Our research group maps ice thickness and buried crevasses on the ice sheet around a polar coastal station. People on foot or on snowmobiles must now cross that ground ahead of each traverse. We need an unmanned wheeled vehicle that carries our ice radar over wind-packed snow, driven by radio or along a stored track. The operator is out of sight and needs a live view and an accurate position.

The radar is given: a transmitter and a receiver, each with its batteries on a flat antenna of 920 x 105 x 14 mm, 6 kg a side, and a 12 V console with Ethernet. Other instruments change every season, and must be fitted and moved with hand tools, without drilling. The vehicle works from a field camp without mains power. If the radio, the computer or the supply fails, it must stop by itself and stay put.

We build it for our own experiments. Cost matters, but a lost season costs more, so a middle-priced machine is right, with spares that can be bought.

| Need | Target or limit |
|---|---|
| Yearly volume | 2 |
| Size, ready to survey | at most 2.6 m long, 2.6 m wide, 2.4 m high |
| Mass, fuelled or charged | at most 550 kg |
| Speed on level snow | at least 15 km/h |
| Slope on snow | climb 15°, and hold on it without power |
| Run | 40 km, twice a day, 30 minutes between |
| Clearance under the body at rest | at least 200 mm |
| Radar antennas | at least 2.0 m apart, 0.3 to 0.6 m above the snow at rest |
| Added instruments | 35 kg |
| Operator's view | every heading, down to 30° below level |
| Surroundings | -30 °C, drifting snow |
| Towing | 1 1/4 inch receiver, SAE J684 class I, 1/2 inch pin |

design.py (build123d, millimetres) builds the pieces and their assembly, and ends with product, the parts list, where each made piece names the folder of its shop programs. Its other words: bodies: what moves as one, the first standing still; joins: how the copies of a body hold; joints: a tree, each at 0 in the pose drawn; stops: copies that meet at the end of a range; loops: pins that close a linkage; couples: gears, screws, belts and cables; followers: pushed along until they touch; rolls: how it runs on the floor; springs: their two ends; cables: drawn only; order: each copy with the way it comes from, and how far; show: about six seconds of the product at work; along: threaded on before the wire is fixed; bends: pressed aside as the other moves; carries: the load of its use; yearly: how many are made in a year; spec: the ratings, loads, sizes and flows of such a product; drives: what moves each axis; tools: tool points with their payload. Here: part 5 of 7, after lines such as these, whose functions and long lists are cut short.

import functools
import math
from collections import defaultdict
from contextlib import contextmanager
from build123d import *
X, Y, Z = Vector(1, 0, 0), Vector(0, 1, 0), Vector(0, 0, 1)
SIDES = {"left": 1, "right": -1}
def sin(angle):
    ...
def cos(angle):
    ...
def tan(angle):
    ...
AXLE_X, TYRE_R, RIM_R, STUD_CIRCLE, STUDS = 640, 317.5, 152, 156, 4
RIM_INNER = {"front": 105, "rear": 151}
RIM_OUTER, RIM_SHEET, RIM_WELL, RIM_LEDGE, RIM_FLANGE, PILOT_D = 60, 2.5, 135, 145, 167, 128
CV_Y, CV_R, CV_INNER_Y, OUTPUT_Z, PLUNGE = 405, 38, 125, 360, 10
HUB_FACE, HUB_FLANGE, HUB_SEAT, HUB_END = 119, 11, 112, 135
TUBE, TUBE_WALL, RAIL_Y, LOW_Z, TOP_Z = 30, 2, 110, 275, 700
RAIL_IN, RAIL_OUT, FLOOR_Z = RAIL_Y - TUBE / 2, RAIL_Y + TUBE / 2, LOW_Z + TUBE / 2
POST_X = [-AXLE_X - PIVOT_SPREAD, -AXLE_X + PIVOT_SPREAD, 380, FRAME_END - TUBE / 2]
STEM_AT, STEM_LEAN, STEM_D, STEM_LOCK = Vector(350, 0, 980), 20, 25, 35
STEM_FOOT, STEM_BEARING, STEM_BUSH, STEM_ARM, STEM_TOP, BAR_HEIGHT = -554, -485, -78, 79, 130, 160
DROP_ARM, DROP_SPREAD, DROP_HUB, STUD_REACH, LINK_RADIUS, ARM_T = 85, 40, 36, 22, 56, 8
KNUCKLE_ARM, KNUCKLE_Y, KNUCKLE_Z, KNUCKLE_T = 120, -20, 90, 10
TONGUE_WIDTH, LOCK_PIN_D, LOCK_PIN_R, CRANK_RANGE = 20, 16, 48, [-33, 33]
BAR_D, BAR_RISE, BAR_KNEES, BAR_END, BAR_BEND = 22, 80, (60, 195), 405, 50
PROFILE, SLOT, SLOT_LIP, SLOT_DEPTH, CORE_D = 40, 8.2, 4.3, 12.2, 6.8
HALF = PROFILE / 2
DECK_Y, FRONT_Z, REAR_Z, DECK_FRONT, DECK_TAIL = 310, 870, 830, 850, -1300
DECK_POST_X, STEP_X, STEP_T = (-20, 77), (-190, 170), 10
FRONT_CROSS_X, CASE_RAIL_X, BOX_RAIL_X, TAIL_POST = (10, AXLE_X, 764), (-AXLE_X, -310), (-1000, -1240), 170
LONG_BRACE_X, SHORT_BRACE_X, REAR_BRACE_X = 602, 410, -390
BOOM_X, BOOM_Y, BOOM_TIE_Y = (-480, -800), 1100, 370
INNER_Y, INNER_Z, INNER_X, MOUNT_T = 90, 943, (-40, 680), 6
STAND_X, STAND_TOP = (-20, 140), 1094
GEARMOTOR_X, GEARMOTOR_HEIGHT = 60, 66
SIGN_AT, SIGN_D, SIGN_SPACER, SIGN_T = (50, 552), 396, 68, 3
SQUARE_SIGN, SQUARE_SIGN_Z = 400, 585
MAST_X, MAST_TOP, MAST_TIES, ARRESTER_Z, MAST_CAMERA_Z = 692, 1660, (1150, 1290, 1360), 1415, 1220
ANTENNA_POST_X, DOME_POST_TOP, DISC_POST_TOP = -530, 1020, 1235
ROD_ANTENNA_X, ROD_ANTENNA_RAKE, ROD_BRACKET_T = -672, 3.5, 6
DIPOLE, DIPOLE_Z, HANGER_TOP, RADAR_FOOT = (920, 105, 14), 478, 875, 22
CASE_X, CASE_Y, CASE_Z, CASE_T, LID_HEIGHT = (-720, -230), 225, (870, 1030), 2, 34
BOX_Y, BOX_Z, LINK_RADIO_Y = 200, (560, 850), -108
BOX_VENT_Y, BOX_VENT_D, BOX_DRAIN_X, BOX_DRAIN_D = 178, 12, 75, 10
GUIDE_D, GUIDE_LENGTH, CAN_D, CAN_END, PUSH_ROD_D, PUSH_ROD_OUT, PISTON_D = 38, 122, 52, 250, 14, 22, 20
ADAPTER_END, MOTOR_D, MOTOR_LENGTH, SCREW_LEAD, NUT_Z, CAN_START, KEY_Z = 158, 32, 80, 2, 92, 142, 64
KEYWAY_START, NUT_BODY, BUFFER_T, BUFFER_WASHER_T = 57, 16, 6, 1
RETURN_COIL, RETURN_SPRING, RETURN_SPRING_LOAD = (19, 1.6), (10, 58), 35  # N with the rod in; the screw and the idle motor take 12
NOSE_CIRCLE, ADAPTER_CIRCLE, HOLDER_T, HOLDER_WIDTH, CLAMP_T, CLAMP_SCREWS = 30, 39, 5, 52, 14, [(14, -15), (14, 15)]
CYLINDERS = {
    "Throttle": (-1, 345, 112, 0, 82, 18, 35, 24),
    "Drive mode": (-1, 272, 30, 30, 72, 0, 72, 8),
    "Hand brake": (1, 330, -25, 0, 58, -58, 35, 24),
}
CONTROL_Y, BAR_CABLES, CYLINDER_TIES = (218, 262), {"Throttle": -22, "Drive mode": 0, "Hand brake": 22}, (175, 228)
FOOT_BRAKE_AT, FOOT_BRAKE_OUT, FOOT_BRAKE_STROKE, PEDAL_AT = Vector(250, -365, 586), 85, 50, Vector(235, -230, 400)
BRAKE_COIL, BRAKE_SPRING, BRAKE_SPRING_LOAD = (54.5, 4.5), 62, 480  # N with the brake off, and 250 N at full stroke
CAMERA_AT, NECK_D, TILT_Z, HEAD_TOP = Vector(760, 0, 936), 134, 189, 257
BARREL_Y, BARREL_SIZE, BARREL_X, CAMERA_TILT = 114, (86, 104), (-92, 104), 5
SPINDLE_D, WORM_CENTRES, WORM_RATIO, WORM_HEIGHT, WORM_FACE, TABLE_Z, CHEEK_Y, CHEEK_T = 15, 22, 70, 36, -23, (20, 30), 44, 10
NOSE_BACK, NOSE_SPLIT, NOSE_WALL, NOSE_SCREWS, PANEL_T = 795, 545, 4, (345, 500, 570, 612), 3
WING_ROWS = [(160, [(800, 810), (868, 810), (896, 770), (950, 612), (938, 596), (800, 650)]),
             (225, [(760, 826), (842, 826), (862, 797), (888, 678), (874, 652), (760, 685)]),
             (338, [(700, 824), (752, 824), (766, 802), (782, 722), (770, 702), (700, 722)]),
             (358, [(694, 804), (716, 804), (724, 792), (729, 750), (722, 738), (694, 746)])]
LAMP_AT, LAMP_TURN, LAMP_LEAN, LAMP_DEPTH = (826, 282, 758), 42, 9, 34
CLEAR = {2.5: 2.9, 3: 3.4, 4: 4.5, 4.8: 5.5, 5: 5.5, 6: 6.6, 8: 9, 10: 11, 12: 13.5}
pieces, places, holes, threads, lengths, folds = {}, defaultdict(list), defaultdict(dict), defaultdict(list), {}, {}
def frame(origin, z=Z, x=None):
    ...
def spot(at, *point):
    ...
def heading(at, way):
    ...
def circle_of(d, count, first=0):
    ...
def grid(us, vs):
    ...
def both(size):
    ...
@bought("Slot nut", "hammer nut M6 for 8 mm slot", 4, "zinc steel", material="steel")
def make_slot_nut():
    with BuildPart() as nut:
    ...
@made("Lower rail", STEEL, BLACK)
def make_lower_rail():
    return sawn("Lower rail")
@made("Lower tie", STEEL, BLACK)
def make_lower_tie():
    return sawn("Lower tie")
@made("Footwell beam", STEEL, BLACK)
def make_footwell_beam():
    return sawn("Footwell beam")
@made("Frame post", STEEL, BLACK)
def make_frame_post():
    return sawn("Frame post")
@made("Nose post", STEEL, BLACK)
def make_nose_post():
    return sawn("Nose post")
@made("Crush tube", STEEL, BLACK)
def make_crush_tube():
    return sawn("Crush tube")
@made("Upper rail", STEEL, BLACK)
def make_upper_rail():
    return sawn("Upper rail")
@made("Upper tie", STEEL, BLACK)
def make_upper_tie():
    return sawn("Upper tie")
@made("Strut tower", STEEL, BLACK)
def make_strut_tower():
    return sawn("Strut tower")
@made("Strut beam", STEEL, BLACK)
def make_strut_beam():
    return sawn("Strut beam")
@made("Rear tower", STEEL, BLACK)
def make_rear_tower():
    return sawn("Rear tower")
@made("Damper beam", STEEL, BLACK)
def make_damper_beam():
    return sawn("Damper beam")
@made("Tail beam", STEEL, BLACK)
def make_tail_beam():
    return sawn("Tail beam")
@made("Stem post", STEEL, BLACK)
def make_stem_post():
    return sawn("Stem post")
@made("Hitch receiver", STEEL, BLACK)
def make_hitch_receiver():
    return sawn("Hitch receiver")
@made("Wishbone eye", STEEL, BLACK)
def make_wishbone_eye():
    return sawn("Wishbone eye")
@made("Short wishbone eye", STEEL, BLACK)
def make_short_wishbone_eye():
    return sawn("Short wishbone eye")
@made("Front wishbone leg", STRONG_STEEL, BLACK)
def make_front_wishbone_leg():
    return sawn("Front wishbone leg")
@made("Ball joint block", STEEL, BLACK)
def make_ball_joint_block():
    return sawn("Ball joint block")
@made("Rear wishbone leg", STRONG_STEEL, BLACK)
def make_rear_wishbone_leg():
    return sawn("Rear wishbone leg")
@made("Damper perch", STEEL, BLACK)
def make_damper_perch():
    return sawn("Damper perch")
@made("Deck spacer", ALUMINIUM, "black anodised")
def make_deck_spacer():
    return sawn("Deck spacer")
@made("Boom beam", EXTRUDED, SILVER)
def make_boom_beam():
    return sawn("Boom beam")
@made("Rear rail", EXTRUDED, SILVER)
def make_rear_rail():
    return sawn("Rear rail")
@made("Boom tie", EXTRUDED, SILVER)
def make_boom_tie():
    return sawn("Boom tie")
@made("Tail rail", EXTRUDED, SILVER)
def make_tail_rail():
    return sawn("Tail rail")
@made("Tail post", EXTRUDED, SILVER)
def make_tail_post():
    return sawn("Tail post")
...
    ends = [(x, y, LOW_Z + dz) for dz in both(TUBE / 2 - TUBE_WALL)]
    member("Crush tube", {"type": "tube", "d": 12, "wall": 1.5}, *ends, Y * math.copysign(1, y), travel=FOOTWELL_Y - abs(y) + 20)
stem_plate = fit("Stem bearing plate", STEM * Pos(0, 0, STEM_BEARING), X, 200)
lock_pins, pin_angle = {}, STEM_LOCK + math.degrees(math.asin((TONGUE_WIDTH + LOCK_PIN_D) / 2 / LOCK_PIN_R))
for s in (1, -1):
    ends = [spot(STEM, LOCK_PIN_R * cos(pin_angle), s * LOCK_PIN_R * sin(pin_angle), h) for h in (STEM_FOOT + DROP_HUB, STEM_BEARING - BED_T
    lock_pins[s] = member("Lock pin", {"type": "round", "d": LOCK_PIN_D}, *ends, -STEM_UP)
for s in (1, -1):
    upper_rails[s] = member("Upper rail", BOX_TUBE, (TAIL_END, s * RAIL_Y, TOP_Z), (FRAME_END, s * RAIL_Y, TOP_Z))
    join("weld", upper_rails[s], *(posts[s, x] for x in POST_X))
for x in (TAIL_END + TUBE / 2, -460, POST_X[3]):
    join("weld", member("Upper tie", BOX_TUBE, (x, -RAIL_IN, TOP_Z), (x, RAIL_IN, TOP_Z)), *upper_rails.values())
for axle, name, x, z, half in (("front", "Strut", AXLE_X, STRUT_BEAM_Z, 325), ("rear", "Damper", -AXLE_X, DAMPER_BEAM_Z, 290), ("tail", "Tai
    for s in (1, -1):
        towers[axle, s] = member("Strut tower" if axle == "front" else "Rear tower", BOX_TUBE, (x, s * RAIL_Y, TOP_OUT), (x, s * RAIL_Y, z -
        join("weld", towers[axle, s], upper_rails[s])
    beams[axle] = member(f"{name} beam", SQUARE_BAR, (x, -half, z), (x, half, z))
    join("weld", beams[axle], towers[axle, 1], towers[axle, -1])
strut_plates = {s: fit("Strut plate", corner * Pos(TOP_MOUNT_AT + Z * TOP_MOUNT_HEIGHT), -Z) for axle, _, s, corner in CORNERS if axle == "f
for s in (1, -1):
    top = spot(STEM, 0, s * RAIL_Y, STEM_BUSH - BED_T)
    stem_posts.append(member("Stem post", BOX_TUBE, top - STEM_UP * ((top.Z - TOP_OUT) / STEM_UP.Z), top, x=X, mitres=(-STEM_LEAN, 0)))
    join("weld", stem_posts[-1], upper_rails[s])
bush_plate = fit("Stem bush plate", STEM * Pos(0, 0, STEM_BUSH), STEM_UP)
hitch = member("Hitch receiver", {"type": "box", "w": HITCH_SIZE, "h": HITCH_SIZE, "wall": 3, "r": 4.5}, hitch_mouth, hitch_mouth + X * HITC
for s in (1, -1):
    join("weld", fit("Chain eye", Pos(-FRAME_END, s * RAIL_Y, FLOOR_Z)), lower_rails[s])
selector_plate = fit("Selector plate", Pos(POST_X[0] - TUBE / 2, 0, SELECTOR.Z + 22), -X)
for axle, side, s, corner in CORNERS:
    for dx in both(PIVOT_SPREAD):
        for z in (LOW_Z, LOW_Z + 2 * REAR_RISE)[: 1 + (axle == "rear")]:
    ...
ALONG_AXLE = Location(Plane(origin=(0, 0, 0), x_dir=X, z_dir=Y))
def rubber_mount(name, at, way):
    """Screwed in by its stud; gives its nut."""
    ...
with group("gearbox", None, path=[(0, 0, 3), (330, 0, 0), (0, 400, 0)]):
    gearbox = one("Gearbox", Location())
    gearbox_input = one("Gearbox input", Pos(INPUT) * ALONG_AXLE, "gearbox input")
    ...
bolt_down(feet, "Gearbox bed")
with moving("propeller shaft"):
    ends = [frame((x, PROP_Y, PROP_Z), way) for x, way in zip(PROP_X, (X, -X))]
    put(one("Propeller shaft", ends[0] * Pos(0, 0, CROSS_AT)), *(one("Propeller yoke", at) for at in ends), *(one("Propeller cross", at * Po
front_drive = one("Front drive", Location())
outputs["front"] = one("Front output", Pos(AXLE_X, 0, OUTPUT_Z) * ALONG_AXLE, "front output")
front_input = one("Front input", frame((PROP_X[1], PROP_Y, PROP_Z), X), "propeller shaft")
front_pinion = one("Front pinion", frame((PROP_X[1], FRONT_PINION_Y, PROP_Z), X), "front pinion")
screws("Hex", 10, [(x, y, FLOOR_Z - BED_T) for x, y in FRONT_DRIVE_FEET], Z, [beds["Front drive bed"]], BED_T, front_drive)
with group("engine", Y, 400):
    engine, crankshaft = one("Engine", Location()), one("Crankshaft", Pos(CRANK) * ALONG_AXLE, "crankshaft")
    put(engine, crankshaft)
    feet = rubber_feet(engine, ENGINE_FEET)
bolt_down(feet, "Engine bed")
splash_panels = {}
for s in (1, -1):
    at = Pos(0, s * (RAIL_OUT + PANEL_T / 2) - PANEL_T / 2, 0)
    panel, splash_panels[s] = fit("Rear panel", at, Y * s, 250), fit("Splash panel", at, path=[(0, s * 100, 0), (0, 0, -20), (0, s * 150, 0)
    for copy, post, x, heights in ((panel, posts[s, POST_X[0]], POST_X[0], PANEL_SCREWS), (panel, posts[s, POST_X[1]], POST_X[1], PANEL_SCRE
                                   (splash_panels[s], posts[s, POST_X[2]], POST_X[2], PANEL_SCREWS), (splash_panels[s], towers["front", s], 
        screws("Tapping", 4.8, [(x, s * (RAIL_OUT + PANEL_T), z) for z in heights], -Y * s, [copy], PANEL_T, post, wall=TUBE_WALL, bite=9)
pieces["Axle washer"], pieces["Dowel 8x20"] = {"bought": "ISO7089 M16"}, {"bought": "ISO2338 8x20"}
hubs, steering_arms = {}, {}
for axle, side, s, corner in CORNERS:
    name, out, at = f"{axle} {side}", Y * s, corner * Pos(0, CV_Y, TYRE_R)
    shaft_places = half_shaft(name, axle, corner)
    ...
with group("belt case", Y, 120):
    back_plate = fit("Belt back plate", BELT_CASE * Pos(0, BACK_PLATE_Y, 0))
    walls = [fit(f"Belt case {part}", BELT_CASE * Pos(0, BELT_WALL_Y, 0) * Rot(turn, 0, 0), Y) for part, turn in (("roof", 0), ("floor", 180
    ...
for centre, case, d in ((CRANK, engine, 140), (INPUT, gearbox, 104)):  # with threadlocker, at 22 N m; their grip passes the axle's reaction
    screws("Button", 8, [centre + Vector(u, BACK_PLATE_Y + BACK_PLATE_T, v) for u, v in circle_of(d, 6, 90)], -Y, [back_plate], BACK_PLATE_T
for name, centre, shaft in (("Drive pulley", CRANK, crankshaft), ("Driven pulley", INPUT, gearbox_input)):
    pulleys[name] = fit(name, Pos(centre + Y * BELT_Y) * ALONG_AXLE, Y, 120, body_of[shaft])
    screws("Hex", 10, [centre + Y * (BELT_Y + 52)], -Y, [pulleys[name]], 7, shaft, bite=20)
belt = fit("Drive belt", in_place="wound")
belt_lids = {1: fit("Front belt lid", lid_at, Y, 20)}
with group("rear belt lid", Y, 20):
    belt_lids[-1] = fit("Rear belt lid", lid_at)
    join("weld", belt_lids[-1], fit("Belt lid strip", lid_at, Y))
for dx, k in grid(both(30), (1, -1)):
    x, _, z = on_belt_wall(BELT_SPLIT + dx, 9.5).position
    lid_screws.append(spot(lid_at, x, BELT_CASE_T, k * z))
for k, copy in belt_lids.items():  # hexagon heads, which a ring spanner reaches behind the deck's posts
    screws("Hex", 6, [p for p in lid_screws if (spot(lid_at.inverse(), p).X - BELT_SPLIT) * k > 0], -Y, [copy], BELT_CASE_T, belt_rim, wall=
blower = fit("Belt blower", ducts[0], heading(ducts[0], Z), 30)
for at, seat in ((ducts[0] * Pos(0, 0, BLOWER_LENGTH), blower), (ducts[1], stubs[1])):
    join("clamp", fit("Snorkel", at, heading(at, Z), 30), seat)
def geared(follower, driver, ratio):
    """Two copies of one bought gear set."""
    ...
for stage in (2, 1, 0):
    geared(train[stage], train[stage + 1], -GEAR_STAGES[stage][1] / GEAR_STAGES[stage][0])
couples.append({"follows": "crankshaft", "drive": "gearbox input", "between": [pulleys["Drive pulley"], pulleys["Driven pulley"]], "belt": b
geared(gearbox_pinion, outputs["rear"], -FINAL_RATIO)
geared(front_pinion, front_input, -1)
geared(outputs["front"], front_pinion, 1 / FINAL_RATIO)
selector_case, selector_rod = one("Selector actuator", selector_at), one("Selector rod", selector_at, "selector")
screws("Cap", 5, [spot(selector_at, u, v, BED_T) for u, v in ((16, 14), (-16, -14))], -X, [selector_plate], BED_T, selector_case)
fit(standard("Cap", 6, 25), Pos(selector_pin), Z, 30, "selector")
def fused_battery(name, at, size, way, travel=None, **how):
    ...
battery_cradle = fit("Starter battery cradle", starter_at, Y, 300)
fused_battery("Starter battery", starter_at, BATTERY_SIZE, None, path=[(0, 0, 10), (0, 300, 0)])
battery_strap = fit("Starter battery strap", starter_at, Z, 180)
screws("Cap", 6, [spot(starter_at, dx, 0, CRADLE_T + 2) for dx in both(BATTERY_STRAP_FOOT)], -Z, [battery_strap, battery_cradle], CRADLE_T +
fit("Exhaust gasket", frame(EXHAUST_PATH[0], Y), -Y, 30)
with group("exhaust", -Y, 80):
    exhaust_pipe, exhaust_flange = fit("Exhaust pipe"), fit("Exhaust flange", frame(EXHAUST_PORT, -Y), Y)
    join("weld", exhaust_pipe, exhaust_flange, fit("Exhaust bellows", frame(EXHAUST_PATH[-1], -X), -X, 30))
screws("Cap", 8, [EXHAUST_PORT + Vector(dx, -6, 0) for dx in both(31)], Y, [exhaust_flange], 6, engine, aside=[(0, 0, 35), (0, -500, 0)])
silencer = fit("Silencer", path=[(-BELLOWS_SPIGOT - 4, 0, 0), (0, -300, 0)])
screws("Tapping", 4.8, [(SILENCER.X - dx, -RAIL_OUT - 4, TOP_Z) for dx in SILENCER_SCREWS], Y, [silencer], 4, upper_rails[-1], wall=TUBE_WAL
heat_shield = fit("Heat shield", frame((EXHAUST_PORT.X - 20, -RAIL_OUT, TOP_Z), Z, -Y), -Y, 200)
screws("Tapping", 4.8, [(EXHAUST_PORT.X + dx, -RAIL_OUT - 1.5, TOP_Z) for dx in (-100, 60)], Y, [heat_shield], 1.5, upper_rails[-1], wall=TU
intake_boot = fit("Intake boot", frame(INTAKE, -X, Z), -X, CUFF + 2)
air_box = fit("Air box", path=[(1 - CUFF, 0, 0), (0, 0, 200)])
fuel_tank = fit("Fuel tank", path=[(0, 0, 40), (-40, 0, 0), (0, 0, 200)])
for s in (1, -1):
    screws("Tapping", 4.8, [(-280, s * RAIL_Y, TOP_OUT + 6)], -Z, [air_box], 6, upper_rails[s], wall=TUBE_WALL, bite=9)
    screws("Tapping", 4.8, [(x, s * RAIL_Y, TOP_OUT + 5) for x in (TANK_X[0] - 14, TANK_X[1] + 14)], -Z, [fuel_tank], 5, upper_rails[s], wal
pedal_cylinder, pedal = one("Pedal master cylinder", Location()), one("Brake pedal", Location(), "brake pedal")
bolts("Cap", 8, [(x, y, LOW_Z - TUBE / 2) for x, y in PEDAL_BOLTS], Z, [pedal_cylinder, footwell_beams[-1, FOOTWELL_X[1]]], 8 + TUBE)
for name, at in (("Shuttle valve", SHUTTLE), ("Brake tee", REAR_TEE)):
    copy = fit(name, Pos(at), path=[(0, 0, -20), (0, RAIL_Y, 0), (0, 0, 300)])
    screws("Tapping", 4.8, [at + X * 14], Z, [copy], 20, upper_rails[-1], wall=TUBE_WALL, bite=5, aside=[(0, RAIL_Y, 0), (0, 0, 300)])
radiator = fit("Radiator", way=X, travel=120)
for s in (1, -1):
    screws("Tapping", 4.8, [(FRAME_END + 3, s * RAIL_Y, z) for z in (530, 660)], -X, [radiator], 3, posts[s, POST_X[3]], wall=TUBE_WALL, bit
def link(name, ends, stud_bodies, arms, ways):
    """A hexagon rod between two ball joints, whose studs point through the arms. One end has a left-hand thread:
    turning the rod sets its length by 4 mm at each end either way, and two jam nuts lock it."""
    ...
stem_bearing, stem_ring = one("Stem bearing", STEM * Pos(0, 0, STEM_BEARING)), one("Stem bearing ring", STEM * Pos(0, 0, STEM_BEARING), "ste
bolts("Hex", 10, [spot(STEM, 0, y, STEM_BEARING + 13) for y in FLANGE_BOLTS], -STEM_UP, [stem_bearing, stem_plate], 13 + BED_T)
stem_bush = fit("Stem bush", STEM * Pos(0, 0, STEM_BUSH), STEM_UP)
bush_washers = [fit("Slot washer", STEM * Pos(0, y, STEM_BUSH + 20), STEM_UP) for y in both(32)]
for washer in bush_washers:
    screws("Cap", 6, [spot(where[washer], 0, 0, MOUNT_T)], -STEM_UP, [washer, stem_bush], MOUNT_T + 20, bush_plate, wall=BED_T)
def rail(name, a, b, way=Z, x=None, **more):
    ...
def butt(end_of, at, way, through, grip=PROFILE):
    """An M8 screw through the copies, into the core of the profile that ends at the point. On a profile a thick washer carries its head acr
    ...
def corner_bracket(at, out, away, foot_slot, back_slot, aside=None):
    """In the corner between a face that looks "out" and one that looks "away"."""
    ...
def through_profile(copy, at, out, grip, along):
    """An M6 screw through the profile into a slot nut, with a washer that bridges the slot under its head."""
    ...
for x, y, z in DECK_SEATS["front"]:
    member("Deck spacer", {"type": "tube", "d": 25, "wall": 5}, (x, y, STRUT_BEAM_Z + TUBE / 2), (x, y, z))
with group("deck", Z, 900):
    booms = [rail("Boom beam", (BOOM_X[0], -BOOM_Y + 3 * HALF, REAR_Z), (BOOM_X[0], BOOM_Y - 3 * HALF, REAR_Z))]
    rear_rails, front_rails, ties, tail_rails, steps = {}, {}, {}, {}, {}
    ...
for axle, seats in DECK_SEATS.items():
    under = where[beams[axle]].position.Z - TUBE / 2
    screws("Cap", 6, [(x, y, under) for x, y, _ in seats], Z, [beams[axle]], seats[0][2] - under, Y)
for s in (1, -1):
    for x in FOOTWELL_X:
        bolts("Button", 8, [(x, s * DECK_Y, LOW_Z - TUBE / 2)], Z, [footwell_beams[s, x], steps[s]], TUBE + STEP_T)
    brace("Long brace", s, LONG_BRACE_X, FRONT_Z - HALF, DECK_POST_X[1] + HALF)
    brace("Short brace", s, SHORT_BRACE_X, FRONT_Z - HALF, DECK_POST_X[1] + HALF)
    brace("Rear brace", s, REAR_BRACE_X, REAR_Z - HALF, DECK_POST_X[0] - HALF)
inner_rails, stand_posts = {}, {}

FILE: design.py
for s in (1, -1):
    seats = [Vector(x, s * INNER_Y, FRONT_TOP) for x in FRONT_CROSS_X[:2]]
    slot_nuts(seats, Z, Y)
    for seat in seats:
        member("Rail riser", {"type": "tube", "d": 30, "wall": 5}, seat, (seat.X, seat.Y, INNER_Z - HALF))
    with group(f"inner rail {s}", Z, 60):
        inner_rails[s] = rail("Inner rail", (INNER_X[0], s * INNER_Y, INNER_Z), (INNER_X[1], s * INNER_Y, INNER_Z))
        for x in STAND_X:
            stand_posts[s, x] = rail("Stand post", (x, s * INNER_Y, INNER_TOP), (x, s * INNER_Y, STAND_TOP - PROFILE))
            butt(stand_posts[s, x], (x, s * INNER_Y, INNER_TOP), Z, [inner_rails[s]])
    through_profile(inner_rails[s], Vector(seats[1].X, seats[1].Y, INNER_TOP), Z, INNER_TOP - FRONT_TOP, Y)
gearmotor_plate = on_slots("Gearmotor plate", Pos(0, 0, INNER_TOP), [(100, y, INNER_TOP) for y in both(INNER_Y)], Z, X, MOUNT_T, travel=150)
for s in (1, -1):
    screws("Button", 6, [(FRONT_CROSS_X[0], s * INNER_Y, INNER_TOP + MOUNT_T)], -Z, [gearmotor_plate, inner_rails[s]], INNER_TOP + MOUNT_T - FRONT_TOP, Y)

# The stem and the tie rods
with moving("stem"):
    with group("stem", STEM_UP, 700):
        stem = member("Stem", {"type": "round", "d": STEM_D}, spot(STEM, 0, 0, STEM_FOOT), spot(STEM, 0, 0, STEM_TOP), x=X)
        stem_arm = fit("Stem arm", STEM * Pos(0, 0, STEM_ARM), STEM_UP, 70)
        stem_head = fit("Stem head", STEM * Pos(0, 0, STEM_TOP), STEM_UP)
        join("weld", stem, stem_arm, stem_head)
    for u, v in circle_of(STEM_D, 3, 120)[:2]:
        set_screw(6, 6, spot(STEM, u, v, STEM_BEARING + 31.3), heading(STEM, Vector(-u, -v, 0)), stem_ring, 4.5)
    drop_arm = one("Drop arm", STEM * Pos(0, 0, STEM_FOOT))
joint("stem", "hinge", "frame", "stem", STEM_AT, STEM_UP, list(both(STEM_LOCK)))
stud_nuts = []
for side, s in SIDES.items():
    rod_body, knuckle = f"{side} tie rod", f"front {side} upright"
    ends = spot(STEM, -DROP_ARM, s * DROP_SPREAD, STEM_FOOT + STUD_REACH), Vector(AXLE_X - KNUCKLE_ARM, s * (CV_Y + KNUCKLE_Y), TYRE_R + KNUCKLE_Z + KNUCKLE_T + STUD_REACH)
    with moving(rod_body), group(rod_body, None, path=[(0, 0, 28), (0, s * 700, 0)]):
        link("Tie rod", ends, ("stem", knuckle), (drop_arm, steering_arms[s]), (-STEM_UP, -Z))
    lock_nut(12, ends[1] - Z * (STUD_REACH + KNUCKLE_T), -Z, knuckle)
    stud_nuts.append(ends[0] - STEM_UP * (STUD_REACH + ARM_T))
    joint(rod_body, "ball", "stem", rod_body, ends[0], STEM_UP, {"tilt": [-22, 22], "lean": [-22, 22], "turn": [-45, 45]})
    loop(rod_body, knuckle, ends[1], Z, type="ball")
with moving("stem"):
    with group("drop arm", None, path=[tuple(-STEM_UP * (DROP_HUB + ARM_T + 2)), tuple(heading(STEM, -X) * 16), (0, 215, 0), (0, 0, -62), (-170, 0, 0), (0, 0, -500)]):
        put(drop_arm)
        drop_hub, tongue = fit("Drop arm hub", STEM * Pos(0, 0, STEM_FOOT), STEM_UP), fit("Lock tongue", STEM * Pos(0, 0, STEM_FOOT + DROP_HUB), STEM_UP)
        join("weld", drop_hub, drop_arm, tongue)
    bolts("Cap", 8, [spot(STEM, 19, 0, STEM_FOOT + 16)], heading(STEM, -X), [drop_hub, stem], 38, clear=8.1, aside=[(115, 0, 20), (0, 0, 600)])  # a close fit, as it carries the steering torque
    for point in stud_nuts:
        lock_nut(12, point, -STEM_UP)
stops.extend({"joint": "stem", "at": s * STEM_LOCK, "between": [tongue, lock_pins[s]]} for s in (1, -1))

# The steering drive: a crank and a drag link that copy the motor's angle to the stem
gearmotor_at = Pos(GEARMOTOR_X, 0, INNER_TOP + MOUNT_T)
link_ends = spot(gearmotor_at, 0, -LINK_RADIUS, GEARMOTOR_HEIGHT + ARM_T + STUD_REACH), spot(STEM, 0, -LINK_RADIUS, STEM_ARM + ARM_T + STUD_REACH)
with group("steering drive", None, path=[tuple(STEM_UP * 28), (-10, 0, 0), (0, 0, 200)]):
    gearmotor, gearmotor_output = one("Steering gearmotor", gearmotor_at), one("Steering gearmotor output", gearmotor_at, "steering crank")
    put(gearmotor, gearmotor_output)
    with moving("drag link"), group("drag link", Z, 40):
        crank = one("Steering crank", gearmotor_at * Pos(0, 0, GEARMOTOR_HEIGHT), "steering crank")
        link("Drag link", link_ends, ("steering crank", "stem"), (crank, stem_arm), (-Z, -STEM_UP))
        put(crank, way=-Z)
        lock_nut(12, link_ends[0] - Z * (STUD_REACH + ARM_T), -Z, "steering crank")
    washer = fit("Crank washer", gearmotor_at * Pos(0, 0, GEARMOTOR_HEIGHT + ARM_T), body="steering crank")
    screws("Hex", 8, [spot(gearmotor_at, 0, 0, GEARMOTOR_HEIGHT + ARM_T + 3)], -Z, [washer], 3.5, gearmotor_output)
for u, v in GEARMOTOR_LUGS:
    screws("Cap", 6, [spot(gearmotor_at, u, v, 8)], -Z, [gearmotor], 8, gearmotor_plate, wall=MOUNT_T, aside=[Y * math.copysign(500, v)])
lock_nut(12, link_ends[1] - STEM_UP * (STUD_REACH + ARM_T), -STEM_UP, "stem")
joint("steering", "hinge", "frame", "steering crank", gearmotor_at.position, Z, CRANK_RANGE)
joint("drag link", "ball", "steering crank", "drag link", link_ends[0], Z, {"tilt": [-20, 20], "lean": [-20, 20], "turn": [-45, 45]})
loop("drag link", "stem", link_ends[1], STEM_UP, type="ball")
drive("steering", (gearmotor, gearmotor_output), 50, 100, 60)  # 1.27 N m x 100 x 0.45, and twice the current at the peak
stand_rails = {s: rail("Stand rail", (STAND_X[0] - HALF, s * INNER_Y, STAND_TOP - HALF), (STAND_X[1] + HALF, s * INNER_Y, STAND_TOP - HALF)) for s in (1, -1)}
stand_plate = on_slots("Stand plate", Pos(0, 0, STAND_TOP), [(sum(STAND_X) / 2, y, STAND_TOP) for y in both(INNER_Y)], Z, X, MOUNT_T, "Cap")
for (s, x), post in stand_posts.items():
    screws("Cap", 8, [(x, s * INNER_Y, STAND_TOP + MOUNT_T)], -Z, [stand_plate, stand_rails[s]], PROFILE + MOUNT_T, post, bite=14)

# The foot brake: a spring pushes the pedal, and the electric cylinder between the right braces holds it off or adds to it.
brace_gaps = [(Vector(x, 0, FRONT_Z - HALF) - FOOT_BRAKE_AT).dot(heading(FOOT_BRAKE, X)) for x in (SHORT_BRACE_X, LONG_BRACE_X)]
foot_plate = on_slots("Foot brake plate", FOOT_BRAKE * frame((0, FOOT_BRAKE_FOOT, 0), Y, X) * Rot(180, 0, 0) * Pos(0, 0, -MOUNT_T),
                      [spot(FOOT_BRAKE, u, FOOT_BRAKE_FOOT, v) for u, v in grid(brace_gaps, (5, 125))], Y, heading(FOOT_BRAKE, Z), MOUNT_T, travel=20)
with group("foot brake", -Y, 120):
    foot_case, foot_rod = one("Foot brake cylinder", FOOT_BRAKE), one("Foot brake rod", FOOT_BRAKE, "foot brake")
    put(foot_case, foot_rod)
    spring = fit("Brake spring", FOOT_BRAKE * Pos(0, 0, -BRAKE_SPRING), heading(FOOT_BRAKE, -Z), 80)
    spring_cup = fit("Brake spring cup", FOOT_BRAKE, heading(FOOT_BRAKE, -Z), 20, "foot brake")
    hole(spring_cup, spot(FOOT_BRAKE, 0, 0, BRAKE_ROD_END), heading(FOOT_BRAKE, -Z), 12, 17, tap=True, core=20)
springs.append({"copy": spring, "from": ["foot brake", tuple(where[spring].position)], "to": ["frame", tuple(FOOT_BRAKE_AT)]})
screws("Cap", 8, [spot(FOOT_BRAKE, u, FOOT_BRAKE_FOOT + MOUNT_T, v) for u, v in ((-16, 28), (16, 92))], -Y, [foot_plate], MOUNT_T, foot_case)
joint("foot brake", "slide", "frame", "foot brake", FOOT_BRAKE_AT, heading(FOOT_BRAKE, -Z), [0, FOOT_BRAKE_STROKE])
joint("brake pedal", "hinge", "frame", "brake pedal", PEDAL_AT, -Y, [0, 26])
followers.append({"joint": "brake pedal", "between": [pedal, spring_cup], "toward": -1})
drive("foot brake", (foot_case, foot_rod), 600, 800, 120)

# The nose and the skid plate
with group("nose", X, 250):
    grille = fit("Grille")
    for side, s in SIDES.items():
        with group(f"{side} wing", Y * s):
            wing_copy, lamp_at = fit(f"{side.title()} wing"), lamp_place(s)
            lamp_copy = fit(f"{side.title()} headlamp", lamp_at, heading(lamp_at, Z))
            screws("Tapping", 4.8, [spot(lamp_at, s * u, v, -LAMP_DEPTH - 4) for u, v in ((0, -8), (35, 14))], heading(lamp_at, Z), [wing_copy], 4, lamp_copy, bite=9)
        screws("Tapping", 4.8, [(x, s * (WING_ROWS[0][0] - NOSE_WALL), z) for x, z in ((822, 780), (822, 690), (880, 665))], Y * s, [grille], NOSE_WALL, wing_copy, bite=10)
        join("glue", fit("Reflector", frame((885, s * WING_ROWS[0][0], 570), Y * s), Y * s), grille)
bumper = fit("Bumper", way=X, travel=250)
for s in (1, -1):
    for z in NOSE_SCREWS:
        through = [grille if z > NOSE_SPLIT else bumper] + [splash_panels[s]] * (nose_seat(z) > RAIL_OUT)
        screws("Tapping", 4.8, [(POST_X[3], s * (nose_seat(z) + 6), z)], -Y * s, through, nose_seat(z) + 6 - RAIL_OUT, posts[s, POST_X[3]], wall=TUBE_WALL, bite=7)
skid_plate = fit("Skid plate", Pos(0, 0, LOW_Z - TUBE / 2), -Z)
for x, tie in lower_ties.items():
    screws("Tapping", 4.8, [(x, y, LOW_Z - TUBE / 2 - 5) for y in both(SKID_SCREWS)], Z, [skid_plate], 5, tie, wall=TUBE_WALL, bite=8)

# Side plates, mast and antennas
for s in (1, -1):
    seats = [Vector(x, s * (DECK_Y + HALF), SIGN_AT[1] + dz) for x, dz in grid(DECK_POST_X, both(150))]
    slot_nuts(seats, Y * s, Z)
    for seat in seats:
        member("Sign spacer", {"type": "tube", "d": 14, "wall": 3}, seat, seat + Y * s * SIGN_SPACER, Y * s)
    name, z = ("Square side plate", SQUARE_SIGN_Z) if s > 0 else ("Round side plate", SIGN_AT[1])
    sign = fit(name, frame((SIGN_AT[0], s * (DECK_Y + HALF + SIGN_SPACER), z), Y * s), Y * s)
    screws("Button", 6, [seat + Y * s * (SIGN_SPACER + SIGN_T) for seat in seats], -Y * s, [sign], SIGN_SPACER + SIGN_T, Z)
mast_y = -DECK_Y - PROFILE
slot_nuts([(MAST_X, mast_y + HALF, FRONT_Z)], -Y, X)
mast = rail("Mast", (MAST_X, mast_y, FRONT_Z - HALF), (MAST_X, mast_y, MAST_TOP), -Y)
through_profile(mast, Vector(MAST_X, mast_y - HALF, FRONT_Z), -Y, PROFILE, X)
for corner_at, out, away in ((Vector(MAST_X, mast_y + HALF, FRONT_TOP), Z, Y), (Vector(MAST_X + HALF, mast_y + HALF, FRONT_Z), -Y, X)):
    corner_bracket(corner_at, out, away, X, Z)
arrester_at = frame((MAST_X, mast_y + HALF, ARRESTER_Z), Y, Z)
on_slots("Surge arrester", arrester_at, [spot(arrester_at, u, 0, 0) for u in both(33)], Y, Z, 3)
for z in MAST_TIES:
    join("tie", fit("Mast tie", frame((MAST_X, mast_y, z), Z, -X), in_place="tied"), mast)
for name, post, at in (("Mast antenna", mast, Vector(MAST_X, mast_y, MAST_TOP)), ("Dome antenna", "Dome post-1", Vector(ANTENNA_POST_X, -BOOM_TIE_Y, DOME_POST_TOP)),
                       ("Survey antenna", "Disc post-1", Vector(ANTENNA_POST_X, BOOM_TIE_Y, DISC_POST_TOP))):
    fit(name, Pos(at))
    hole(post, at, -Z, 8, 20, tap=True, core=20)
receiver_at = frame((MAST_X, mast_y - HALF, MAST_TOP - 80), -Y)
on_slots("Stop receiver", receiver_at, [spot(receiver_at, 0, v, 0) for v in both(69)], -Y, Z, 4)
tail_camera_at, mast_camera_at = frame((BOX_RAIL_X[1] - HALF, 0, REAR_Z), -X, -Y), frame((MAST_X, mast_y - HALF, MAST_CAMERA_Z), -Y, Z)
for at, out, along in ((tail_camera_at, -X, Y), (mast_camera_at, -Y, Z)):
    on_slots("Fixed camera", at, [spot(at, u, 0, 0) for u in both(33)], out, along, 4)
for below in (55, 105):
    at = Vector(ANTENNA_POST_X + HALF, BOOM_TIE_Y, DISC_POST_TOP - below)
    on_slots("Antenna clamp", frame(at, X, Y), [at], X, Z, 5)
bracket_at = Pos(ROD_ANTENNA_X - HALF, -BOOM_TIE_Y, REAR_TOP)
antenna_bracket = on_slots("Antenna bracket", bracket_at, [spot(bracket_at, x, 0, 0) for x in (-32, -72)], Z, X, ROD_BRACKET_T)
rod_at = bracket_at * Rot(0, ROD_ANTENNA_RAKE, 0) * Pos(20, 0, 25)
rear_antenna = fit("Rear antenna", rod_at, X, 40)
screws("Cap", 6, [spot(rod_at, -20 - ROD_BRACKET_T, 0, z) for z in (30, 110)], heading(rod_at, X), [antenna_bracket], ROD_BRACKET_T, rear_antenna)
console_at = Pos(BOOM_X[1], -150, REAR_TOP) * Rot(0, 0, 90)
console_seats = [spot(console_at, x, 0, 0) for x in both(117)]
slot_nuts(console_seats, Z, Y)
with group("console", Z):
    console_stand, console = fit("Console stand", console_at), fit("Radar console", Pos(console_at.position + Z * CONSOLE_STAND))
    screws("Cap", 6, [spot(console_at, x, 0, CONSOLE_STAND - 2) for x in both(60)], Z, [console_stand], 2, console)
screws("Button", 6, [seat + Z * 2 for seat in console_seats], -Z, [console_stand], 2, Y)

# The radar: transmitter on one side, receiver on the other
for s in (1, -1):
    y, middle = s * BOOM_Y, sum(BOOM_X) / 2
    outer_rail = rail("Radar rail", (BOOM_X[1] - 55, y - s * PROFILE, REAR_Z), (BOOM_X[0] + 55, y - s * PROFILE, REAR_Z), Y * s)
    with group(f"radar {s}", Y * s, 100):
        dipole = fit("Radar dipole", Pos(middle, y, DIPOLE_Z))
        unit_at = Pos(middle, y, DIPOLE_Z + DIPOLE[2])
        put(radar_unit := one("Radar unit", unit_at), *(one("Radar battery", unit_at * Rot(0, 0, a)) for a in (0, 180)))
        screws("Button", 6, [(middle + dx, y, DIPOLE_Z) for dx in both(45)], Z, [dipole], DIPOLE[2], radar_unit)
        hangers = []
        for x in BOOM_X:
            fit("Radar foot", Pos(x, y, DIPOLE_Z + DIPOLE[2]))
            foot = Vector(x, y, DIPOLE_Z + DIPOLE[2] + RADAR_FOOT)
            hangers.append(rail("Hanger", foot, (x, y, HANGER_TOP)))
            butt(hangers[-1], foot, Z, [dipole], DIPOLE[2] + RADAR_FOOT)
    for hanger, boom, x in zip(hangers, booms, BOOM_X):
        butt(boom, (x, y - s * 3 * HALF, REAR_Z), -Y * s, [hanger, outer_rail], 2 * PROFILE)
        corner_bracket(Vector(x, y - s * HALF, REAR_Z - HALF), -Z, -Y * s, X, Z, aside=[(0, -s * 60, -40), (0, 0, -400)])


def bearing(name, at, way, seat, shaft=None, inner_body=None):
    """A ball bearing, pressed into its seat."""
    outer, inner = one(f"{name} bearing outer ring", at, body_of[seat]), one(f"{name} bearing inner ring", at, inner_body or body_of[shaft])
    put(outer, inner, way=way, travel=40)
    join("press", outer, seat)
    return inner


def cable_on_bar(name):
    """Where the cylinder's cable leaves the handlebar."""
    return spot(STEM, -45, CYLINDERS[name][0] * 130 + BAR_CABLES[name], BAR_HEIGHT + 70)


def cable_flank(name):
    """The side of the cylinder along which its cable is tied."""
    x, y, _ = spot((holder_place(name) * nose_place(name)).inverse(), cable_on_bar(name))
    return Vector(x, y).normalized()


def electric_cylinder(name, at):
    """Motor, coupling, ball screw and a keyed push rod, in a guide and a can. Without power a spring runs the rod back."""
    slide, motor, up = name.lower(), f"{name.lower()} motor", heading(at, Z)
    guide = fit("Cylinder guide", at, up)
    join("press", fit("Nose bush", at, -up, 20), guide)
    spring = fit("Return spring", at * Pos(0, 0, RETURN_SPRING[0]), up, 130)
    springs.append({"copy": spring, "from": ["stem", tuple(spot(at, 0, 0, RETURN_SPRING[0]))], "to": [slide, tuple(spot(at, 0, 0, RETURN_SPRING[1]))]})
    with group(f"{slide} spindle", up, 150):
        rod_copy = fit("Short push rod" if name == "Drive mode" else "Push rod", at, up, body=slide)
        hole(rod_copy, spot(at, 0, 0, NUT_Z), -up, 12, 14, tap=True, core=43)
        nut, screw = one("Ball nut", at, slide), one("Ball screw", at, motor)
        put(nut, screw, way=up)
    with group(f"{slide} buffer", up, 40):  # it stops the nut, and the spinning rotor with it, short of the screw's collar
        washer_at = at * Pos(0, 0, BEARING_Z - BUFFER_WASHER_T)
        join("glue", fit("Buffer washer", washer_at, up), fit("Rod buffer", washer_at * Pos(0, 0, -BUFFER_T), -up))  # polyurethane adhesive
    join("press", bearing("Screw", at * Pos(0, 0, BEARING_Z), up, guide, screw), screw)
    set_screw(4, 10, spot(at, 2.3 - PISTON_D / 2, 0, KEY_Z), heading(at, X), guide, 12)  # the key, set just clear of the keyway's floor
    fit("Rod wiper", at, -up, 30)
    fit("Screw nut", at * Pos(0, 0, GUIDE_LENGTH), up, 30, motor)
    with group(f"{slide} motor", up, 40):
        stator, rotor = one("Cylinder motor", at * Pos(0, 0, ADAPTER_END)), one("Cylinder rotor", at * Pos(0, 0, ADAPTER_END), motor)
        put(stator, rotor, way=up)
        coupling = fit("Coupling", at * Pos(0, 0, GUIDE_LENGTH + 9), -up, 30, motor)
        set_screw(3, 5, spot(at, -3, 0, GUIDE_LENGTH + 25), heading(at, X), coupling, 5)
        adapter = fit("Cylinder adapter", at, -up)
    set_screw(3, 5, spot(at, -3, 0, GUIDE_LENGTH + 13), heading(at, X), coupling, 5, CAN_D / 2)
    port = frame(spot(at, -CAN_D / 2, 0, GUIDE_LENGTH + 13), heading(at, -X))  # for the hexagon key; a set screw plugs it against snow
    hole(adapter, port.position, heading(at, X), 4, 8, tap=True, core=CAN_D / 2 - 8)
    fit(standard("Set", 4, 4), port * Pos(0, 0, -0.2), heading(at, -X), 8)
    screws("Cap", 3, [spot(at, u, v, ADAPTER_END + 4) for u, v in circle_of(ADAPTER_CIRCLE, 3)], -up, [stator, adapter], ADAPTER_END + 4 - GUIDE_LENGTH, guide)
    can = fit("Cylinder can", at, up, 130)  # on silicone sealant
    for u, v in circle_of(CAN_D, 2, 90):
        screws("Button", 3, [spot(at, u, v, CAN_START + 8)], heading(at, Vector(-u, -v, 0)), [can], 2.53, adapter)
    pieces["Gland M12"] = {"bought": "GLAND M12"}
    fit("Gland M12", at * Pos(0, 0, CAN_END), up, 20)
    hole(can, spot(at, 0, 0, CAN_END), -up, 12, 8, tap=True, core=8, pitch=1.5)
    joint(slide, "slide", "stem", slide, at.position, -up, [0, CYLINDERS[name][7]])
    joint(motor, "hinge", "stem", motor, at.position, up)
    geared(screw, nut, 360 / SCREW_LEAD)
    drive(slide, (stator, rotor), 300, 600, 80)  # 0.11 N m x 2 pi x 0.9 / 2 mm, at 2400 rpm
    for z in CYLINDER_TIES:
        join("tie", fit("Cylinder tie", at * frame((0, 0, z), Z, cable_flank(name)), in_place="tied"), can)
    return guide, rod_copy


with moving("stem"):
    bar_at = STEM * Pos(0, 0, BAR_HEIGHT)
    bar_saddle = fit("Bar saddle", bar_at * Rot(180, 0, 0), STEM_UP)
    handlebar = fit("Handlebar", bar_at, STEM_UP, 100)
    bar_cap = fit("Bar cap", bar_at, STEM_UP)
    screws("Cap", 8, [spot(bar_at, u, v, SADDLE[2]) for u, v in SADDLE_SCREWS], -STEM_UP, [bar_cap, bar_saddle], 2 * SADDLE[2], stem_head, wall=10)
    join("clamp", handlebar, bar_cap, bar_saddle)
    pod = fit("Instrument pod", bar_at, STEM_UP)
    screws("Button", 5, [spot(bar_at, -SADDLE[0] / 2 - 5, y, 12) for y in both(9)], heading(bar_at, X), [pod], 5, bar_cap)
    controls, push_rods = {}, {}
    for name, control in (("Hand brake", "Hand brake"), ("Drive mode", "Throttle"), ("Throttle", None)):
        at, out = holder_place(name), Y * CYLINDERS[name][0]
        nose = at * nose_place(name)
        with group(f"{name.lower()} cylinder", out, 250):
            guide, push_rods[name] = electric_cylinder(name, nose)
            holder_copy = fit(f"{name} holder", at, heading(nose, -Z), 30)
            screws("Cap", 4, [spot(nose, u, v, -HOLDER_T) for u, v in circle_of(NOSE_CIRCLE, 3)], heading(nose, Z), [holder_copy], HOLDER_T, guide, aside=[heading(nose, -Z) * 14, heading(nose, X) * 150])
            clamp = fit("Bar clamp", at * Pos(0, 0, -HOLDER_T - CLAMP_T), out)
            screws("Button", 5, [spot(at, u, v, 0) for u, v in CLAMP_SCREWS], out, [holder_copy], HOLDER_T, clamp)
            if control:  # it slides onto the bar with the cylinder that pushes it
                control_at = holder_place(control)
                controls[control] = [one(f"{control} control", control_at), one(f"{control} lever", control_at, f"{control.lower()} lever")]
                if control == "Throttle":
                    controls[control].append(one("Drive mode button", control_at * BUTTON_AT, "drive mode button"))
                put(*controls[control], way=heading(at, -X), travel=120)
                join("clamp", controls[control][0], handlebar)
        pinch = spot(at, -21, 22, -HOLDER_T - CLAMP_T / 2)
        screws("Cap", 5, [pinch], heading(at, -Y), [clamp], 24, clamp, wall=20, bite=14)
        join("clamp", clamp, handlebar)
    for name in controls:
        at = holder_place(name)
        joint(f"{name.lower()} lever", "hinge", "stem", f"{name.lower()} lever", spot(at, lever_pivot(name)), heading(at, Y), [0, 24])
        followers.append({"joint": f"{name.lower()} lever", "between": [controls[name][1], push_rods[name]], "toward": -1})
    button = where[controls["Throttle"][2]]
    joint("drive mode button", "slide", "stem", "drive mode button", button.position, heading(button, -Z), [0, CYLINDERS["Drive mode"][7]])
    followers.append({"joint": "drive mode button", "between": [controls["Throttle"][2], push_rods["Drive mode"]], "toward": -1})
    for s in (1, -1):
        join("glue", fit("Grip", frame(spot(bar_at, 0, s * BAR_END, BAR_RISE), Y * s), Y * s), handlebar)


# The camera head
def worm_unit(axis, at, seat, wall):
    """A worm in its own two bearings and a stepper, on a block that is screwed on from behind its seat."""
    motor, along = f"{axis} motor", heading(at, X)
    face = at * frame((WORM_FACE, WORM_CENTRES, WORM_HEIGHT), X, Y)
    with group(motor, heading(at, Z), 30):
        worm_block = fit("Worm block", at)
        with group(f"{axis} worm", -along, 50):
            worm = fit("Worm", face * Pos(0, 0, -WORM_FACE), body=motor)
            for k in (1, -1):
                ring_at = where[worm] * frame((0, 0, k * WORM_HALF), -Z * k)
                rings = one("Worm bearing outer ring", ring_at), one("Worm bearing inner ring", ring_at, motor)
                put(*rings, way=along * k, travel=10)
                join("press", rings[1], worm)
                join("press", rings[0], worm_block)
        stator, rotor = one("Stepper", face), one("Stepper rotor", face, motor)
        put(stator, rotor, way=-along, travel=25)
        screws("Cap", 2.5, [spot(face, u, v, -STEPPER_GRIP) for u, v in STEPPER_SCREWS], along, [stator], STEPPER_GRIP, worm_block, bite=4)
    screws("Button", 3, [spot(at, x, y, -wall) for x, y in WORM_BLOCK_SCREWS], heading(at, Z), [seat], wall, worm_block, bite=6)
    return face, worm, stator, rotor


def worm_drive(axis, wheel, face, worm, stator, rotor):
    motor = body_of[rotor]
    joint(motor, "hinge", "camera pan", motor, face.position, heading(face, Z))
    couples.append({"follows": motor, "drive": axis, "ratio": WORM_RATIO, "between": [worm, wheel], "unit": True})
    drive(axis, (stator, rotor), 2, 2.1, 60 if "pan" in axis else 30, brake=True)  # 0.07 N m x 70 x 0.44; its "brake" is the worm, which locks itself


camera = Pos(CAMERA_AT)
tilt = camera * Pos(0, 0, TILT_Z) * Rot(0, -CAMERA_TILT, 0)
camera_seats = [Vector(x, y, FRONT_TOP) for x, y in grid((FRONT_CROSS_X[2], DECK_FRONT), both(INNER_Y + 5))]
slot_nuts(camera_seats, Z, Y)
camera_rails = {y: rail("Camera rail", (CAMERA_AT.X - 70, y, FRONT_TOP + HALF), (DECK_FRONT + HALF, y, FRONT_TOP + HALF)) for y in both(INNER_Y + 5)}
with group("camera", Z, 100):
    camera_base = fit("Camera base", camera)
    spindle = fit("Pan spindle", camera, -Z, 100)
    join("press", spindle, camera_base)
    camera_plate = fit("Camera plate", camera, -Z)
    screws("Button", 6, [spot(camera, u, v, -MOUNT_T) for u, v in circle_of(110, 4, 45)], Z, [camera_plate], MOUNT_T, camera_base, bite=8)
    join("press", fit("Plate grommet", camera * frame((0, 0, -MOUNT_T), -Z), -Z), camera_plate)
    join("glue", fit("Pan seal", camera * Pos(0, 0, BASE_TOP), Z, 100), camera_base)
    pan_wheel = one("Worm wheel", camera * Pos(0, 0, TABLE_Z[1] + WORM_HEIGHT))
    with moving("camera pan"):
        with group("yoke", Z, 90):
            turntable = fit("Turntable", camera)
            for z, way in zip(PAN_BEARINGS, (-Z, Z)):
                join("press", bearing("Pan", camera * Pos(0, 0, z), way, turntable, spindle), spindle)
            pan_unit = worm_unit("camera pan", camera * Pos(0, 0, TABLE_Z[1]), turntable, TABLE_Z[1] - TABLE_Z[0])
            cheeks, tilt_rings = {}, []
            for s in (1, -1):
                cheek_at = frame(spot(camera, 0, s * CHEEK_Y, TILT_Z), Y * s, -X * s)
                cheeks[s] = fit("Camera cheek", cheek_at)
                screws("Button", 4, [spot(camera, x, s * (CHEEK_Y + CHEEK_T / 2), TABLE_Z[0]) for x in both(17)], Z, [turntable], TABLE_Z[1] - TABLE_Z[0], cheeks[s], bite=8)
                tilt_rings.append(bearing("Tilt", cheek_at * Pos(0, 0, CHEEK_T - 5), Y * s, cheeks[s], inner_body="camera tilt"))
        put(pan_wheel, travel=40)
        set_screw(4, 4, spot(camera, SPINDLE_D / 2, 0, TABLE_Z[1] + WORM_HEIGHT - 9), -X, pan_wheel, 4.5)
        slip_ring = one("Slip ring stem", camera * Pos(0, 0, SPINDLE_TOP), "frame"), one("Slip ring", camera * Pos(0, 0, SPINDLE_TOP))
        put(*slip_ring, travel=20)
        join("glue", slip_ring[0], spindle)
        screws("Button", 3, [spot(camera, 0, CHEEK_Y - 3, CONTROLLER_Z - 27)], Y, slip_ring[1:], 3, cheeks[1], wall=CHEEK_T)
        worm_drive("camera pan", pan_wheel, *pan_unit)
        controller_at = frame(spot(camera, 0, -CHEEK_Y, CONTROLLER_Z), Y)
        controller = fit("Head controller", controller_at, X)
        screws("Button", 3, [spot(controller_at, 0, v, 3) for v in both(27)], -Y, [controller], 3, cheeks[-1], wall=CHEEK_T)
        tilt_drive = frame(spot(camera, 0, CHEEK_Y, TILT_Z), -Y, Z)
        tilt_wheel = one("Worm wheel", tilt_drive * Pos(0, 0, WORM_HEIGHT), "camera tilt")
        worm_drive("camera tilt", tilt_wheel, *worm_unit("camera tilt", tilt_drive, cheeks[1], CHEEK_T))
        put(tilt_wheel, way=X)
    with moving("camera tilt"):
        tilt_shaft = fit("Tilt shaft", tilt * ALONG_AXLE, Y, 150)
        hole(tilt_shaft, spot(tilt, SPINDLE_D / 2, -18, 0), heading(tilt, -X), 7, SPINDLE_D / 2)  # cable way
        join("press", fit("Shaft grommet", tilt * frame((SPINDLE_D / 2, -18, 0), X), heading(tilt, X)), tilt_shaft)
        for inner in tilt_rings:
            join("press", inner, tilt_shaft)
        set_screw(4, 4, spot(tilt_drive, SPINDLE_D / 2, 0, WORM_HEIGHT - 9), -Z, tilt_wheel, 4.5)
        tilt_hubs, tilt_seals = {}, []
        for s in (1, -1):
            with group(f"tilt hub {s}", Y * s, 30):
                tilt_hubs[s] = fit("Tilt hub", tilt * frame((0, 0, 0), Y * s), Y * s, 30)
                tilt_seals.append(fit("Tilt seal", tilt * frame(Y * s * (SHELL_SIDE - TILT_SEAL[1]), Y * s), -Y * s, 20, "camera pan"))
            set_screw(4, 6, spot(tilt, SPINDLE_D / 2, s * (CHEEK_OUT + 5.5), 0), heading(tilt, -X), tilt_hubs[s], 7.5)
    with moving("camera pan"):
        for k in (1, -1):
            shell = fit("Head shell", camera * Rot(0, 0, 90 - 90 * k), X * k, 100)  # silicone fills the seam between the two, and beds the seals
            join("glue", shell, *tilt_seals)
            for s in (1, -1):
                screws("Cap", 4, [spot(camera, k * 34, s * (CHEEK_Y + CHEEK_T / 2), SHELL_SCREW_Z)], -X * k, [shell], 6, cheeks[s])
                radial = Vector(k * cos(50), s * sin(50), 0)
                screws("Button", 3, [spot(camera, radial * NECK_D / 2 + Z * sum(TABLE_Z) / 2)], -radial, [shell], 3.2, turntable)
    with moving("camera tilt"):
        for side, s in SIDES.items():
            at, ahead = tilt * Pos(0, s * BARREL_Y, 0), heading(tilt, X)
            with group(f"{side} barrel", Y * s):
                barrel_copy = fit(f"{side.title()} barrel", at)
                block_copy = fit("Thermal camera" if s > 0 else "Zoom camera", at, ahead, 100)
                screws("Button", 4, [spot(at, x, 0, -BARREL_SIZE[1] / 2) for x in (40, 60)], heading(at, Z), [barrel_copy], BARREL_SIZE[1] / 2 - 28, block_copy)
                bezel_at = at * frame((BARREL_X[1] - 18, 0, 0), X, Y)
                bezel = fit("Bezel", bezel_at, ahead)
                pane = fit("Thermal window" if s > 0 else "Window", bezel_at * Pos(0, 0, 7), ahead)
                join("glue", bezel, barrel_copy, pane, fit("Window rim", bezel_at * Pos(0, 0, 10), ahead))  # silicone, which seals it and is cut to change the camera
            screws("Cap", 4, [spot(at, x, s * BARREL_SIZE[0] / 2, 0) for x in BARREL_SCREWS], -Y * s, [barrel_copy], BARREL_SIZE[0], tilt_hubs[s], wall=4)
for seat in camera_seats:
    screws("Button", 6, [seat + Z * (PROFILE + MOUNT_T)], -Z, [camera_plate, camera_rails[seat.Y]], PROFILE + MOUNT_T, Y)
for s in (1, -1):
    corner_bracket(Vector(DECK_FRONT, s * (INNER_Y + 5 + HALF), FRONT_TOP), Z, Y * s, Y, X)
joint("camera pan", "hinge", "frame", "camera pan", CAMERA_AT, Z, [-180, 180])
joint("camera tilt", "hinge", "camera pan", "camera tilt", tilt.position, -Y, [-45 - CAMERA_TILT, 90 - CAMERA_TILT])


# The control case, tested on the bench
def bulkhead(name, wall, at, out, d=16, nut="Gland nut"):
    """A gland or a socket, with its nut behind the wall."""
    hole(wall, at, -out, d + 0.3, CASE_T)
    fit(name, frame(at, out), out, 20)
    fit(nut, frame(at - out * CASE_T, -out), -out, 13)


def socket_at(k, n):
    return Vector(CASE_MIDDLE + k * CASE_HALF, SOCKET_Y[k][n], SOCKET_LEVEL - SOCKET_DROP.get((k, n), 0))


pieces["Gland M16"] = {"bought": "GLAND M16"}
case_seats = [Vector(x, y, REAR_TOP) for x, y in CASE_SEATS]
slot_nuts(case_seats, Z, Y)
case_mounts = [rubber_mount("Case mount", frame((seat.X, seat.Y, CASE_Z[0]), -Z), Z) for seat in case_seats]
with group("case", Z, 100):
    case = fit("Case trough", Pos(CASE_MIDDLE, 0, CASE_Z[0]) * Rot(0, 0, 90))
    case_walls = {k: fit(f"Case {end} wall", frame((CASE_MIDDLE + k * CASE_HALF, 0, CASE_Z[0]), X * k, Y * k), X * k) for end, k in (("front", 1), ("rear", -1))}
    join("weld", case, *case_walls.values())
    for k, kinds in SOCKET_KINDS.items():
        for n, kind in enumerate(kinds):
            bulkhead(f"{kind} socket", case_walls[k], socket_at(k, n), X * k, SHELL_D[kind], "Power socket nut" if kind == "Power" else "Gland nut")
    for s in (1, -1):
        join("glue", fit("Wall lining", frame((CASE_MIDDLE, s * (CASE_Y - CASE_T), CASE_Z[0] + 20), -Y * s, X * s), Z, 170), case)
tray_spacers = [one("Slot washer", Pos(seat.X, seat.Y, CASE_Z[0] + CASE_T)) for seat in case_seats]
put(*tray_spacers, travel=200)
tray_top = Pos(CASE_MIDDLE, 0, TRAY_Z + TRAY_T)
with group("tray", Z, 200):
    tray = fit("Tray", Pos(CASE_MIDDLE, 0, TRAY_Z))
    for name, (_, _, _, size, spots) in UNITS.items():
        for u, v in spots:
            unit = fit(name, tray_top * Pos(u, v, 0))
            screws("Button", 4, [spot(tray_top, u + du, v, 3) for du in both(size[0] / 2 + 6)], -Z, [unit], 3, tray, wall=TRAY_T, bite=5)
    board_at = tray_top * Pos(*BOARD_AT, 0)
    put(*(one("Board spacer", board_at * Pos(u, v, 0)) for u, v in BOARD_HOLES))
    board = fit("Interface board", board_at * Pos(0, 0, BOARD_LIFT))
    screws("Button", 3, [spot(board_at, u, v, BOARD_LIFT + BOARD_SIZE[2]) for u, v in BOARD_HOLES], -Z, [board], BOARD_LIFT + BOARD_SIZE[2], tray, wall=TRAY_T, bite=4)
for mount, spacer in zip(case_mounts, tray_spacers):
    screws("Cap", 6, [spot(where[spacer], 0, 0, MOUNT_T + TRAY_T)], -Z, [tray, spacer, case], TRAY_Z + TRAY_T - CASE_Z[0], mount, bite=6)
stop_at, switch_at = (Vector(CASE_X[0], STOP_BUTTON_Y, z) for z in (SOCKET_LEVEL, MAIN_SWITCH_Z))
for name, at, way, nut_at in (("Main switch", switch_at, X, switch_at), ("Stop button", stop_at, -X, stop_at + X * CASE_T)):
    hole(case_walls[-1], at, X, 22.4, CASE_T)
    fit(name, frame(at, -X), way, 45)
    fit("Stop button nut", frame(nut_at, -way), -way, 45)
for k, kinds in SOCKET_KINDS.items():
    for n, kind in enumerate(kinds):
        fit(f"{kind} plug", frame(socket_at(k, n), X * k), X * k, 12)


def sealed_screw(at, out, through, wall, tab):
    fit("Sealing washer", frame(at, out), out, 10)
    screws("Button", 4, [at + out * WASHER_T], -out, [through], WASHER_T + wall, tab, wall=TAB_T)


lid_z = CASE_Z[1] - LID_SKIRT
lid_tabs = {}
for dx, s in grid(both(170), (1, -1)):
    at = Pos(CASE_MIDDLE + dx, 0, lid_z) * Rot(0, 0, 90 * s)
    lid_tabs[tab := fit("Lid tab", at)] = at
    for v in both(11):
        sealed_screw(spot(at, CASE_Y, v, -8), heading(at, X), case, CASE_T, tab)
with group("lid", Z):
    lid = fit("Case lid", Pos(CASE_MIDDLE, 0, lid_z))
    join("glue", lid, fit("Lid lining", Pos(CASE_MIDDLE, 0, lid_z + LID_CEILING - FOAM_T), -Z), fit("Lid seal", Pos(CASE_MIDDLE, 0, lid_z), -Z))
for tab, at in lid_tabs.items():
    sealed_screw(spot(at, CASE_Y - CASE_T - TAB_REACH, 0, LID_CEILING + LID_WALL + LID_PAINT), Z, lid, LID_WALL + LID_PAINT, tab)

# The 24 V battery, in a box between the tail's cross rails
box_seats = {k: [Vector(BOX_MIDDLE + k * BOX_HALF, y, REAR_Z) for y in both(BOX_Y - 50)] for k in (1, -1)}
for k, seats in box_seats.items():
    slot_nuts(seats, -X * k, Y)
with group("battery box", Z, 320):
    box = fit("Box trough", Pos(BOX_MIDDLE, 0, BOX_Z[0]) * Rot(0, 0, 90))
    box_walls = {k: fit("Box wall", frame((BOX_MIDDLE + k * BOX_HALF, 0, BOX_Z[0]), X * k, Y * k), X * k) for k in (1, -1)}
    join("weld", box, *box_walls.values())
    for k, y in grid((1, -1), both(BOX_VENT_Y)):  # air comes in by the drains, and takes the battery's gas out through the cross rails' slots
        hole(box, Vector(BOX_MIDDLE + k * BOX_DRAIN_X, y, BOX_Z[0]), Z, BOX_DRAIN_D, CASE_T)
        hole(box_walls[k], Vector(BOX_MIDDLE + k * BOX_HALF, y, REAR_Z), -X * k, BOX_VENT_D, CASE_T)
    battery_at = Pos(BOX_MIDDLE, 0, BOX_Z[0] + CASE_T) * Rot(0, 0, 90)
    battery_cradle = fit("Deck battery cradle", battery_at, Z, 320)
    fused_battery("Deck battery", battery_at, DECK_BATTERY, Z, 320)
    battery_strap = fit("Deck battery strap", battery_at, Z, 320)
    bolts("Cap", 6, [spot(battery_at, dx, 0, CRADLE_T + 2) for dx in both(DECK_BATTERY[0] / 2 + 20)], -Z, [battery_strap, battery_cradle, box], 2 + CRADLE_T + CASE_T)
for k, seats in box_seats.items():
    screws("Button", 6, [seat - X * k * CASE_T for seat in seats], X * k, [box_walls[k]], CASE_T, Y)
lid_seats = [Vector(x, y, REAR_TOP) for x, y in ((BOX_RAIL_X[0], 150), (BOX_RAIL_X[1], -150), (BOX_RAIL_X[1], 150))]
radio_seats = [Vector(BOX_RAIL_X[0], LINK_RADIO_Y + dy, REAR_TOP) for dy in both(82)]
slot_nuts(lid_seats + radio_seats, Z, Y)
BOX_GLANDS = {k: Vector(BOX_MIDDLE + 50, 60 + 20 * k, REAR_TOP + CASE_T) for k in (1, -1)}
with group("box lid", Z):
    box_lid = fit("Box lid", Pos(BOX_MIDDLE, 0, REAR_TOP))
    for at in BOX_GLANDS.values():
        bulkhead("Gland M16", box_lid, at, Z)
screws("Button", 6, [seat + Z * CASE_T for seat in lid_seats], -Z, [box_lid], CASE_T, Y)
link_radio = fit("Link radio", Pos(BOX_RAIL_X[0], LINK_RADIO_Y, REAR_TOP + CASE_T))
screws("Button", 6, [seat + Z * (CASE_T + 4) for seat in radio_seats], -Z, [link_radio, box_lid], CASE_T + 4, Y)

# The wheels
tyres = {}
for axle, side, s, corner in CORNERS:
    name, out = f"{axle} {side}", Y * s
    web = corner * Pos(0, CV_Y, TYRE_R) * ALONG_AXLE * Pos(0, 0, HUB_FACE + RIM_SHEET)
    with moving(f"{name} wheel"):
        with group(f"{name} wheel", out, 250):
            wheel_rim = fit(f"{axle.title()} rim", web, out)
            flank = Vector(RIM_R - 15 * tan(5) - 1 - RIM_WELL, 0, RIM_OUTER - 44)
            valve_at = web * Rot(0, 0, 22.5) * Pos(Vector(RIM_WELL, 0, 20) + flank / 2) * frame((0, 0, 0), flank.cross(Y), flank) * Pos(0, 0, RIM_SHEET)
            hole(wheel_rim, spot(valve_at, 0, 0, 1), heading(valve_at, -Z), 11.5, RIM_SHEET + 2)
            join("press", fit("Tyre valve", valve_at, heading(valve_at, -Z), 45), wheel_rim)
            tyres[name] = fit(f"{axle.title()} tyre", web * Pos(0, 0, (RIM_OUTER - RIM_INNER[axle]) / 2) * Rot(90 - 90 * s, 0, 0), out, 300)
            join("press", tyres[name], wheel_rim)  # 50 kPa of air holds the beads on their seats
        for u, v in circle_of(STUD_CIRCLE, STUDS):
            hole(wheel_rim, spot(web, u, v, RIM_SHEET), -out, CLEAR[10], 2 * RIM_SHEET)
            lock_nut(10, spot(web, u, v, RIM_SHEET), out)


# ---------------------------------------------------------------- cables and hoses

cables = []


def cable(d, *route, finish="black rubber", bend=None):
    """Straight runs from point to point with a bend at each corner; a name says which body carries the points after it."""
    body, points = "frame", []
    for item in route:
        if isinstance(item, str):
            body = item
        else:
            points.append((body, Vector(item)))
    runs = [b - a for (_, a), (_, b) in zip(points, points[1:])]
    through = [(*points[0], runs[0])]
    for k, (before, after) in enumerate(zip(runs, runs[1:]), 1):
        room = min(before.length * (0.48 if k > 1 else 0.9), after.length * (0.48 if k < len(runs) - 1 else 0.9))
        cut = min(room, (bend or 4 * d) * max(0.3, tan(before.get_angle(after) / 2)))
        body, corner = points[k]
        through += [(body, corner - before.normalized() * cut, before), (body, corner + after.normalized() * cut, after)]
    through.append((*points[-1], runs[-1]))
    cables.append({"d": d, "finish": finish, "through": [[body, tuple(at), tuple(way.normalized())] for body, at, way in through]})


def plug(name, k=0, across=0):
    """The socket on top of a unit in the case."""
    (length, _, height), (u, v) = UNITS[name][3], UNITS[name][4][k]
    return spot(tray_top, u + length / 2 - 12, v + across, height + 8)


def at_height(point, z):
    return Vector(point.X, point.Y, z)


def header(u, v):
    return spot(board_at, u, v, BOARD_LIFT + BOARD_SIZE[2])
